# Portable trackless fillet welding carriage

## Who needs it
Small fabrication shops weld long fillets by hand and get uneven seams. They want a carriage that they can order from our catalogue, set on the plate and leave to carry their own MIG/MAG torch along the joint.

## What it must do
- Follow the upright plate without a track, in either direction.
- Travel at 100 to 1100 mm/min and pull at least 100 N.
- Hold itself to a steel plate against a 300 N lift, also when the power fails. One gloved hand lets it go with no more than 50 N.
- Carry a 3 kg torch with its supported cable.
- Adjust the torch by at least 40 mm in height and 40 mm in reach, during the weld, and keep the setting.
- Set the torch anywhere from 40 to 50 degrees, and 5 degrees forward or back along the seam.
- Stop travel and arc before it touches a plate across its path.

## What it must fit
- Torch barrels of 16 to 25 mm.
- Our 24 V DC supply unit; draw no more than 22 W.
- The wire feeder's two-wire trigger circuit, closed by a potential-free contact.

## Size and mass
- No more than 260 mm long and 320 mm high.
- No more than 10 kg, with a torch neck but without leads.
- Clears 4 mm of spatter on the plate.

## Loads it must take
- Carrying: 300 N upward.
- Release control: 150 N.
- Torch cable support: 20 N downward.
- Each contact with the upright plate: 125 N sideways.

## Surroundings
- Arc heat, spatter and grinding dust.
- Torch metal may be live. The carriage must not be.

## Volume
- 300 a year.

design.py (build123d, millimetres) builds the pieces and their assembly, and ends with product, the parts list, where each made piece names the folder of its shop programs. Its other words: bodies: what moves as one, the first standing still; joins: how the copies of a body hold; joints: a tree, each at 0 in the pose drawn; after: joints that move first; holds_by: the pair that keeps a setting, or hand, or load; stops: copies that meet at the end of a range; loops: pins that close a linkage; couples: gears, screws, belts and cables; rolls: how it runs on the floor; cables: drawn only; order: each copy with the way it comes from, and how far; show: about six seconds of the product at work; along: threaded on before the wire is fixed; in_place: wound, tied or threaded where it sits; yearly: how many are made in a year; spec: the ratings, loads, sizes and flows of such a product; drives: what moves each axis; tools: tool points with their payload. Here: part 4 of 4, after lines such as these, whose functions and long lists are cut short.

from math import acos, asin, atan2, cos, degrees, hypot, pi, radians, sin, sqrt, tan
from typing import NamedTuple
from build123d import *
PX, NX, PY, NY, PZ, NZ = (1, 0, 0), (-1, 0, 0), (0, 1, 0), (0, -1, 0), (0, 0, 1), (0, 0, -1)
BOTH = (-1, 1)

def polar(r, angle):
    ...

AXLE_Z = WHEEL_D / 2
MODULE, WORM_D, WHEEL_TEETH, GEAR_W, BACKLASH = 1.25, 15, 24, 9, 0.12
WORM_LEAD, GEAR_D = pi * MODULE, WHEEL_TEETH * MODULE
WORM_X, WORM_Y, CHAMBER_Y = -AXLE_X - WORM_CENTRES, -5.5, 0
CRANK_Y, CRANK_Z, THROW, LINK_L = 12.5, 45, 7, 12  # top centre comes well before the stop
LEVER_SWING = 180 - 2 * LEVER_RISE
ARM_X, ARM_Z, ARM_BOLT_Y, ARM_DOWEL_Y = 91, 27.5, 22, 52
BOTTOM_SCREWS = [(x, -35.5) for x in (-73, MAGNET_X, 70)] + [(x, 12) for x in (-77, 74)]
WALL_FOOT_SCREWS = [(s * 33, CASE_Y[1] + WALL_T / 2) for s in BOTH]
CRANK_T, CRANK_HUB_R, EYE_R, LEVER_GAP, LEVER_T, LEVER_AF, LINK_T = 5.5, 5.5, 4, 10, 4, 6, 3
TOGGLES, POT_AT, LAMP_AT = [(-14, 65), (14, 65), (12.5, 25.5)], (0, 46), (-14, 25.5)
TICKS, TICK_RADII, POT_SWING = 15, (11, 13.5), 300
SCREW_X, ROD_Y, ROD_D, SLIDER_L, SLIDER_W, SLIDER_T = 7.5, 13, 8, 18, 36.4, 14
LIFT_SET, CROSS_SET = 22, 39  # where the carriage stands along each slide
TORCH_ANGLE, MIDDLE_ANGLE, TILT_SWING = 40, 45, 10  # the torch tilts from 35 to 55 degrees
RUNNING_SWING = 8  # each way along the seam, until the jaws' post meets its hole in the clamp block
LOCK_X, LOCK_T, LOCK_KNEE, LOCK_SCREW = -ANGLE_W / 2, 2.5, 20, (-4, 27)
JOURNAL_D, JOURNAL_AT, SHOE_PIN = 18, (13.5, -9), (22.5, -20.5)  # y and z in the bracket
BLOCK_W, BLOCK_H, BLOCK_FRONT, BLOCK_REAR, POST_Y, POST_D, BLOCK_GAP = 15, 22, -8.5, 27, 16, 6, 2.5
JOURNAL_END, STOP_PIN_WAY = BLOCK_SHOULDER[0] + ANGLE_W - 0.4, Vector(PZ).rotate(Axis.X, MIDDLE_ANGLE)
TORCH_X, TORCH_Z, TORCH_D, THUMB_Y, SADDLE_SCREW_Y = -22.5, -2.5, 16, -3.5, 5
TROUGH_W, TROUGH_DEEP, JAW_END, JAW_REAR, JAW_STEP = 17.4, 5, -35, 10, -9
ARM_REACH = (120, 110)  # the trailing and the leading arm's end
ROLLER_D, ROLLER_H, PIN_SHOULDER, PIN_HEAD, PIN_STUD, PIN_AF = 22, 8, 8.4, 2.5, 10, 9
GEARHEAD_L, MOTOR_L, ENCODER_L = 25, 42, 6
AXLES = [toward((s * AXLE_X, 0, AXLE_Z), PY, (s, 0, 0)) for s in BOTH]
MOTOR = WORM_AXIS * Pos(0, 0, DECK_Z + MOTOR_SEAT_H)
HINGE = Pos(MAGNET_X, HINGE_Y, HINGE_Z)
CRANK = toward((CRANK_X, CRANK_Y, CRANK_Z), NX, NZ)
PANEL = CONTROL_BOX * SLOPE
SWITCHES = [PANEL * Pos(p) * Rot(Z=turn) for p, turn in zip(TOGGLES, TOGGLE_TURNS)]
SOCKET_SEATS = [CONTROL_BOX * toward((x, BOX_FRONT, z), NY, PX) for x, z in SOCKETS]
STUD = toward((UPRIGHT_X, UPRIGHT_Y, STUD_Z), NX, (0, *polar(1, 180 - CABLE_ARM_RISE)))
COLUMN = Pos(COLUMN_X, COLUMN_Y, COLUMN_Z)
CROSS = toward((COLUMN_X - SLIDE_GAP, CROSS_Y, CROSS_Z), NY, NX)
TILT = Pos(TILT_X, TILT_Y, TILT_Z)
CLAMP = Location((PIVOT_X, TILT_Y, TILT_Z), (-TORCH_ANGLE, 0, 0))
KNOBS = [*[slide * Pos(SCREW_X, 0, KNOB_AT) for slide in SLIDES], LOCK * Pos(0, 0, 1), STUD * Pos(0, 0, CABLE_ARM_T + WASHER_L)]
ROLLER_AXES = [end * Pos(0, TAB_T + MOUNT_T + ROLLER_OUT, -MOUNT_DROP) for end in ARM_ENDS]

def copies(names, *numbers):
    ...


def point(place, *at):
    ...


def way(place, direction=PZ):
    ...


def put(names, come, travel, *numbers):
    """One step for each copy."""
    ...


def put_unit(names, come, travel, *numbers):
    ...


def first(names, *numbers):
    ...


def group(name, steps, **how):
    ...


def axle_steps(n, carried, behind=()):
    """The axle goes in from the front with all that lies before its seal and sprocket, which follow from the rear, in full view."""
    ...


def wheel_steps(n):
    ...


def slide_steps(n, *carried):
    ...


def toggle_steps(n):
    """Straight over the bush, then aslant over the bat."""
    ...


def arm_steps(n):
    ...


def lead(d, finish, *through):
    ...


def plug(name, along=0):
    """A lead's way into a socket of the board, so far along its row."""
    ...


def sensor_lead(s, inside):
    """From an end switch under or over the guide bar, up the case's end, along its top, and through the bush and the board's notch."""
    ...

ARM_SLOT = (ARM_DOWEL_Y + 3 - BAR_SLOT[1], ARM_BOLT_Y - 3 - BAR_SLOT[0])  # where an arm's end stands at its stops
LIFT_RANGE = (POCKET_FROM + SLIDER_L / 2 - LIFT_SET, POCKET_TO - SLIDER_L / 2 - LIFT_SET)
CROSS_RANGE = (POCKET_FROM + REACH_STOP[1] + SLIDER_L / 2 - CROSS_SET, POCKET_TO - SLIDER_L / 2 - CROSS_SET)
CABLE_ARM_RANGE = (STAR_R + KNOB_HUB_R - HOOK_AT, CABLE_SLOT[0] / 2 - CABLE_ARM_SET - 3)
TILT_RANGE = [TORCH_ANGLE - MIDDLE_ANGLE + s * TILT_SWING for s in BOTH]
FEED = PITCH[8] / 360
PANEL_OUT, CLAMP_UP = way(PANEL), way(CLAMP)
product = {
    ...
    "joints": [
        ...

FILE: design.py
        {"name": "magnet lever", "type": "hinge", "on": "frame", "moves": "crank", "at": point(CRANK), "axis": PX, "range": [0, LEVER_SWING],
         "holds_by": copies("Brake washer, Lever spacer")},
        {"name": "release link", "type": "hinge", "on": "crank", "moves": "link", "at": point(CRANK, THROW, 0, -LINK_T / 2), "axis": NX},
        {"name": "magnet", "type": "hinge", "on": "frame", "moves": "magnet", "at": point(HINGE), "axis": PX},
        {"name": "speed", "type": "hinge", "on": "frame", "moves": "speed knob", "at": point(PANEL, *POT_AT, 0), "axis": PANEL_OUT,
         "range": [-POT_SWING / 2, POT_SWING / 2], "holds_by": copies("Potentiometer, Potentiometer shaft")},
        {"name": "lift knob", "type": "hinge", "on": "frame", "moves": "lift screw", "at": point(KNOBS[0]), "axis": NZ, "range": [z / FEED for z in LIFT_RANGE],
         "after": {"torch tilt": TILT_RANGE[1]}, "holds_by": copies("Lead screw, Cross carriage")},  # a lead angle of 3.2 degrees locks itself
        {"name": "torch lift", "type": "slide", "on": "frame", "moves": "carriage", "at": point(COLUMN, SCREW_X, 0, LIFT_SET), "axis": PZ, "range": LIFT_RANGE},
        {"name": "torch reach", "type": "slide", "on": "carriage", "moves": "cross slide", "at": point(CROSS, SCREW_X, 0, CROSS_SET), "axis": PY, "range": CROSS_RANGE},
        {"name": "reach knob", "type": "hinge", "on": "cross slide", "moves": "cross screw", "at": point(KNOBS[1]), "axis": PY, "range": [y / FEED for y in CROSS_RANGE]},
        {"name": "torch tilt", "type": "hinge", "on": "cross slide", "moves": "clamp block", "at": point(TILT, LOCK_X, *JOURNAL_AT), "axis": PX,
         "range": TILT_RANGE, "after": {"lift knob": 28 / FEED}, "holds_by": copies("Lock shoe, Clamp block")},
        {"name": "running angle", "type": "hinge", "on": "clamp block", "moves": "jaws", "at": point(CLAMP), "axis": CLAMP_UP,
         "range": [-RUNNING_SWING, RUNNING_SWING], "holds_by": copies("Upper jaw, Clamp block")},
        # The loosened arm also swings on its stud, up to its pin, and the hook slides and turns in the slot
        {"name": "cable arm", "type": "slide", "on": "frame", "moves": "cable arm", "at": point(STUD), "axis": way(STUD, PX), "range": CABLE_ARM_RANGE,
         "holds_by": copies("Cable arm, Knob washer")},
        *[joint for n, side in enumerate(("left", "right")) for joint in (
            {"name": side + " arm", "type": "slide", "on": "frame", "moves": side + " arm", "at": (BOTH[n] * ARM_X, ARM_BOLT_Y, ARM_Z), "axis": PY,
             "range": [y - ARM_REACH[n] for y in ARM_SLOT], "holds_by": copies("Guide bar, Arm washer", n + 1)},
            {"name": side + " roller", "type": "hinge", "on": side + " arm", "moves": side + " roller", "at": point(ROLLER_AXES[n], 0, 0, -ROLLER_H / 2), "axis": PZ})],
    ],
    "stops": [
        {"joint": "magnet lever", "at": 0, "between": ["Magnet lever-1", "Lever stop pin-1"]},
        {"joint": "magnet lever", "at": LEVER_SWING, "between": ["Magnet lever-1", "Lever stop pin-2"]},
        *[{"joint": "torch lift", "at": z, "between": ["Cross carriage-1", "Slide body-1"]} for z in LIFT_RANGE],
        *[{"joint": "torch reach", "at": y, "between": ["Cross carriage-1", stop]} for y, stop in zip(CROSS_RANGE, ("Reach stop-1", "Slide body-2"))],
        *[{"joint": "torch tilt", "at": angle, "between": copies("Tilt stop pin, Angle bracket")} for angle in TILT_RANGE],
        *[{"joint": "running angle", "at": s * RUNNING_SWING, "between": copies("Jaw post, Clamp block")} for s in BOTH],
        {"joint": "cable arm", "at": CABLE_ARM_RANGE[0], "between": ["Star knob-1", "Lobed knob-4"]},
        {"joint": "cable arm", "at": CABLE_ARM_RANGE[1], "between": copies("Cable arm, Cable arm stud")},
        *[{"joint": side + " arm", "at": y - ARM_REACH[n], "between": copies("Guide bar, " + stop, n + 1)}
          for n, side in enumerate(("left", "right")) for y, stop in zip(ARM_SLOT, ("Arm dowel", "Arm bolt"))],
    ],
    "loops": [{"between": ["link", "magnet"], "at": point(CRANK, THROW + LINK_L, 0, -LINK_T / 2), "axis": PX}],
    "couples": [
        {"follows": "worm", "drive": "travel", "ratio": -WHEEL_TEETH, "between": copies("Worm, Worm wheel")},
        {"follows": "chain axle", "drive": "travel", "between": copies("Sprocket", 2, 1), "belt": "Chain-1"},
        {"follows": "tensioner", "drive": "travel", "between": ["Chain tensioner-1", "Sprocket-1"], "belt": "Chain-1", "crossed": True},
        {"follows": "torch lift", "drive": "lift knob", "ratio": FEED, "between": ["Cross carriage-1", "Lead screw-1"]},
        {"follows": "torch reach", "drive": "reach knob", "ratio": FEED, "between": ["Cross carriage-1", "Lead screw-2"]},
    ],
    "rolls": {"along": PX, "wheels": [["travel" if n < 3 else "chain axle", f"Tyre-{n}"] for n in (1, 2, 3, 4)], "driven_by": "travel"},
    # 4200 rpm / (27 x 24) turns the wheels at 38 degrees a second: 1100 mm a minute. The worm locks itself.
    # 34 mN m x 27 x 0.75 x 24 x 0.45 gives 7.4 N m; 4.5 pulls 164 N, and the tyres slip at about 7.
    "drives": [{"joint": "travel", "by": copies("Gearmotor, Gearmotor shaft"), "rated": 4.5, "peak": 7, "speed": 38, "brake": False}],

    "tools": [{"on": "Lower jaw-1", "at": point(CLAMP, TORCH_X, 0, -BLOCK_H / 2 - TROUGH_DEEP), "payload_kg": 3}],
    # 24 V, 3 A from the outside supply unit, which has the changeable fuse: power socket, power lead, J1, soldered 3 A fuse, series diode, surge clamp.
    # 5 V, 30 mA from the 24 V by the 78M05, ahead of the stop toggle: ATtiny1614, encoder, potentiometer.
    # VM, 24 V, 2 A behind the stop toggle (stop lead, J3): DRV8871 bridge limited to 1.9 A, relay coil, end switches. The toggle has two
    # positions, run and stop; stop cuts drive and arc. The controller reads VM, and starts only when it has seen stop first: after the
    # supply returns or an end switch has tripped, the toggle must be thrown to stop and to run again. With the arc toggle off it runs idle.
    # Motor, 0.9 A rated: bridge, J2, motor lead. Encoder: encoder lead, J5, two controller inputs. The worm needs no brake.
    # End switches: their leads, J6 and J7, two inputs; the one ahead ends travel and arc. Torch trigger: relay contact, J4, trigger lead and socket.
    # Direction toggle, arc toggle, potentiometer and lamp: panel leads, J8.
    # The sockets' leads have loops, and are plugged while the box is held 50 up; the panel's while it is held 50 off.
    "cables": [
        lead(2, "red plastic", (point(SOCKET_SEATS[0], 0, 4, -10), PZ), ((-81, -48, 93), (-0.1, 0.2, 1)), ((-73.5, -45.5, 100), (1, 0, -0.1)),
             ((-58, -46.5, 97.5), (1, 0.1, -1)), ((-58.5, -44.5, 84.5), (-0.6, -0.1, -1)), ((-69, -43.5, 79), (-1, -0.1, -0.2)), plug("power")),
        lead(2, "white plastic", (point(SOCKET_SEATS[1], 0, 4, -10), PZ), ((-49.5, -50, 93.5), (0.1, -0.1, 1)), ((-57, -50.5, 101), (-1, -0.1, -0.1)),
             ((-71, -50, 96), (-1, 0.1, -1)), ((-72.5, -50, 84), (0.5, 0, -1)), ((-61, -43, 76.5), PX), plug("trigger")),
        lead(2, "red plastic", (point(MOTOR, *polar(17.5, 250), GEARHEAD_L + MOTOR_L - 7), NY), ((-75.5, -35, 120), (0, -1, -1)),
             ((-75, -42.5, 106), (-0.1, 0, -1)), plug("motor")),
        lead(2, "grey plastic", (point(MOTOR, *polar(12, 225), GEARHEAD_L + MOTOR_L + 2.5), (-1, -1, 0)), ((-85, -23, 131.5), (0, -0.9, -1)),
             ((-85.5, -36.5, 119.5), (-0.1, -1, -0.6)), ((-84, -42, 112), (0.2, 0, -1)), plug("encoder")),
        lead(2, "red plastic", (point(SWITCHES[2], -5.1, -2.4, -12), way(PANEL, NY)), ((-45, -43, 94), (0, -0.1, -1)), ((-51.5, -45, 87), (-1, -0.2, 0)),
             ((-63, -53, 93.5), (-1, -0.2, 0.7)), ((-76, -53, 96.5), (-1, -0.2, 0)), ((-85.5, -48.5, 91), (-0.2, 1, -0.6)), plug("stop")),
        lead(1.2, "blue plastic", (point(SWITCHES[0], 4.7, 3.4, -11.5), way(PANEL, NY)), ((-88, -28, 130), (0, -0.8, -1)), ((-88, -44, 108), (0, -0.5, -1)),
             ((-80, -47, 102), PX), ((-66, -43, 105), (1, 0.5, 1)), plug("panel", 5)),
        lead(1.2, "yellow plastic", (point(SWITCHES[1], 4.7, -3.4, -11.5), way(PANEL, NY)), ((-42.5, -29, 130), (0, -0.8, -1)), ((-42.5, -44, 108), (0, -0.5, -1)),
             ((-51, -46, 101), NX), ((-65, -41, 106), (-0.6, 0.1, 1)), plug("panel", 1)),
        lead(1.2, "green plastic", (point(PANEL, POT_AT[0], POT_AT[1] - 14, -3), way(PANEL, NY)), ((-63, -48, 103.5), (0, -0.4, -1)),
             ((-58.5, -47.5, 88.5), (0.4, 0.2, -1)), ((-63.5, -46, 82.5), (-1, 0, 0.1)), ((-68.5, -44, 89), PZ), ((-66.5, -42, 108), (0.1, -0.1, 1)), plug("panel", 3)),
        *[lead(1.2, colour + " plastic", (point(PANEL, LAMP_AT[0] + s, LAMP_AT[1], -8), -PANEL_OUT), ((-79 + s, -36.5, 106.5), (0, -0.4, -1)),
               ((-81.2 + 0.7 * s, -45, 92), NZ), ((-76, -46, 86 + s), PX), ((-70.7 - 0.7 * s, -45, 93), PZ), ((-72 - s, -41, 108), PZ), plug("panel", -4 - s))
          for s, colour in zip(BOTH, ("orange", "black"))],
        sensor_lead(-1, [((-46, -13, 61), PZ), ((-46, -13.5, 80), PZ), ((-43.5, -26, 97.5), NY), ((-42, -43, 98), NY), ((-51, -53, 96.5), (-1, 0.1, -0.2)),
                         ((-59.5, -43, 94), (0.1, 1, -0.1)), plug("left sensor")]),
        sensor_lead(1, [((-48, -17, 61), PZ), ((-46.5, -16.5, 79.5), (0.2, -0.1, 1)), ((-43.5, -26.5, 93.5), (0.1, -1, 0.2)), ((-42, -44, 93), (0.1, -1, -0.1)),
                        ((-49.5, -54.5, 89), (-1, -0.2, -0.2)), ((-59.5, -40.5, 87.5), (0.6, 1, 0.1)), plug("right sensor")]),
    ],
    "order": [
        *first("Drive case"),
        *put_unit("Worm bearing outer ring, Worm bearing inner ring", PZ, 55),
        *put("Crank bush", NX, 10), {"put": ["Crank bush-2"], "path": [(10, 0, 0), (0, 0, 25)]}, *put("Lever stop pin", NX, 14, 2),
        *group("crank", first("Release crank") + put("Crank pin", PX, 8), path=[(64, 0, 0), (0, 0, 30)]),
        *group("magnet", [*first("Magnet yoke"), *put("Back iron", PZ, 10), *put("Yoke pin", NX, 10), *put("Hinge seat", NY, 15), *put("Hinge pin", PX, 65),
                          *put("Magnet", NX, 35, 1), *put("Magnet", PX, 35, 2), *put("Release link", NX, 6)], path=[(3.5, 0, 0), (0, 0, -40)]),
        *put("Hinge seat screw", NY, 22, 1, 2),
        *axle_steps(1, put("Axle key", way(AXLES[0], PX), 6, 3) + put("Worm wheel, Seal sleeve", PY, 85),
                    [*put("Lip seal", PY, 55), {"put": ["Axle key-1"], "path": [way(AXLES[0], PX) * 2.6, (0, 25, 0)]}]),
        *axle_steps(2, put("Axle spacer", PY, 85) + put("Axle key", way(AXLES[1], PX), 6, 2)),
        *group("worm", [*first("Worm shaft"), *put("Worm", NZ, 35), *put("Worm pin", PY, 14), *put_unit("Upper bearing outer ring, Upper bearing inner ring", PZ, 20)],
               travel=50, lead=WORM_LEAD, at=(WORM_X, WORM_Y, AXLE_Z), **{"from": PZ}),
        {"put": ["Chain-1"], "in_place": "threaded"}, *put("Wall dowel", PY, 8, 1, 2),
        *group("wall", [*first("Rear wall"), *put("Lever stop pin", NX, 14), *group("tensioner", first("Tensioner stud") + put("Chain tensioner", PY, 12), travel=5, **{"from": NY}),
                        *put("Tensioner washer, Tensioner screw", PY, 15)], travel=40, **{"from": PY}),
        *put("Wall screw", PY, 15, 1, 2, 3, 4), *put_unit("Axle bearing outer ring, Axle bearing inner ring", PY, 30, 1, 2),
        *put("Lever spacer, Brake washer", NX, 16), *put("Disc spring", NX, 16, 1, 2, 3),
        *group("lever", first("Magnet lever") + put("Lever knob, Lever knob screw", NX, 22), travel=10, **{"from": NX}), *put("Lever washer, Lever screw", NX, 12),
        *group("bottom", [*first("Bottom plate"), *put("Magnet window", NZ, 5), *put("Chain guard", PZ, 5), *put("Stop sensor", NX, 5),
                          *put("Sensor screw", PX, 10, 1, 2)], travel=40, **{"from": NZ}),
        *put("Bottom plate screw", NZ, 10, *range(1, len(BOTTOM_SCREWS + WALL_FOOT_SCREWS) + 1)),
        *put("Chassis", PZ, 40), *put("Case screw", PZ, 14, 1, 2, 3), *put("Bearing sleeve", PZ, 20), {"put": ["Wheel guard-1"], "path": [(0, 0, -1), (0, -25, 0)]}, *put("Wheel guard screw", NZ, 10, 1, 2),
        *group("switch", first("Sensor bracket") + put("Bow sensor", NY, 5) + put("Bow sensor screw", PY, 8, 1, 2), travel=10, **{"from": PX}),
        *put("Sensor bracket screw", PX, 8, 1, 2),
        *[step for n in (1, 2, 3, 4) for step in wheel_steps(n)],
        *put("Spatter shield", PY, 30), *put("Shield screw", PY, 10, 1, 2, 3),
        *group("motor", [*first("Gearmotor, Gearmotor shaft"), *put("Drive dog", NZ, 15), *put("Dog set screw", PX, 6), *put("Box base", NZ, 25),
                         *put("Motor screw", NZ, 12, 1, 2, 3, 4)], travel=20, **{"from": PZ}),
        *group("bracket", first("Board bracket") + put("Board standoff", PY, 8, 1, 2, 3, 4), travel=10, **{"from": PZ}), *put("Base screw", PZ, 22, 1, 2, 3),
        *put("Cable bush", PZ, 22),
        *put("Control board", NY, 10), *put("Board screw", NY, 10, 1, 2, 3, 4),
        *group("box", [*first("Box wrap"), *put("Box back", PY, 5), *put("Box side", NX, 5, 1), *put("Box side", PX, 5, 2), *put("Power socket, Trigger socket", NY, 15),
                       *put("Socket nut", PY, 12, 1, 2)], travel=85, **{"from": PZ}),
        *put("Box washer, Box screw", NY, 10, 1, 2), *put("Box foot screw", PZ, 8, 1, 2),
        *group("panel", [*first("Panel"), *[step for n in (1, 2, 3) for step in toggle_steps(n)],
                         *put_unit("Potentiometer, Potentiometer shaft", -PANEL_OUT, 20), *put("Potentiometer nut, Lamp", PANEL_OUT, 18),
                         *put_unit("Speed knob, Speed knob cap", PANEL_OUT, 18), *put("Lamp nut", -PANEL_OUT, 12)],
               travel=20, **{"from": PANEL_OUT}),
        *put("Panel washer, Panel screw", PANEL_OUT, 8, 1, 2, 3, 4),
        *group("column", [
            *first("Cross carriage"), *slide_steps(1, *put("Column dowel", NZ, 8, 1, 2)), *put("Insulator", NZ, 10), *put("Column washer, Column screw", NZ, 22, 1, 2),
            *put("Insulator washer", NZ, 10, 3), *put("Front column screw", NZ, 20), *put("Insulator plug", NZ, 5, 2)], travel=10, **{"from": PZ}),
        *put("Insulator washer", PZ, 10, 1, 2), *put("Insulator screw, Rear insulator screw, Insulator plug", PZ, 25),
        *slide_steps(
            2, *put("Reach stop", way(CROSS, NX), 16), *put("Angle bracket", NX, 10), *put("Bracket screw", NX, 15, 1, 2), *put("Grease port screw", NY, 6),
            *group("clamp", [
                *first("Clamp block"), *put("Lower jaw", -CLAMP_UP, 10), *put("Jaw post, Upper jaw", CLAMP_UP, 25),
                *put("Post screw", -CLAMP_UP, 37), *put("Clamp cap", CLAMP_UP, 8), *put("Pivot screw", -CLAMP_UP, 42),
                *put("Torch saddle", way(CLAMP, NY), 22), *put("Saddle washer, Saddle screw", -CLAMP_UP, 12)], travel=25, **{"from": NX}),
            *put("Tilt stop pin", way(CLAMP, STOP_PIN_WAY), 30), *put("Lock plate, Lock plate screw", PZ, 15), *put("Thrust washer", PZ, 15),
            *group("shoe", first("Lock shoe") + put("Lock stud", PZ, 12), travel=58, **{"from": NZ}), *put("Shoe pin", NX, 20), *put("Lobed knob", PZ, 15, 3)),
        *arm_steps(1), *arm_steps(2), *put("Bow handle", PX, 20), *put("Bow screw", PX, 22, 1, 2),
        *group("upright", first("Upright foot") + put("Upright", PZ, 10) + put("Cable arm pin", NX, 12), travel=10, **{"from": PZ}), *put("Foot screw", PZ, 12, 1, 2),
        *group("grip", first("Grip spindle") + put("Grip", NX, 105), travel=20, **{"from": PX}), *put("Grip nut", NX, 20),
        *put("Cable arm stud", NX, 10), *put("Cable arm, Knob washer", NX, 26), *put("Lobed knob", NX, 15, 4),
        *group("hook", first("Hook boss") + put("Cable hook", PX, 8), travel=20, **{"from": PX}), *put("Star knob", NX, 15),
        {"put": copies("Torch neck, Torch liner"), "path": [CLAMP_UP * 4.5, (-22, 0, 0), (0, 70, 0)]}, *put("Thumb screw", CLAMP_UP, 14),
    ],
    "show": [
        {"move": {"lift knob": 30 / FEED, "magnet lever": LEVER_SWING}, "seconds": 1},
        {"move": {"reach knob": -17 / FEED, "torch tilt": -12, "running angle": 8, "left arm": -10, "speed": -90}, "seconds": 0.8},
        {"move": {"lift knob": 12 / FEED, "reach knob": -4 / FEED, "torch tilt": TORCH_ANGLE - MIDDLE_ANGLE, "left arm": 0, "magnet lever": 0}, "seconds": 1.2},
        {"move": {"travel": 360}, "seconds": 3.5, "steady": True},
    ],
    "spec": {"grams": 8500 + 170,
             "size": [220, None, 280], "volts": 24, "watts": 22,
             "loads": [{"joint": "magnet lever", "newtons": 150}, {"on": "Grip-1", "newtons": 300, "way": PZ}, {"on": "Cable hook-1", "newtons": 20, "way": NZ},
                       *[{"on": roller, "newtons": 125, "way": NY} for roller in copies("Guide roller", 1, 2)]]},
}
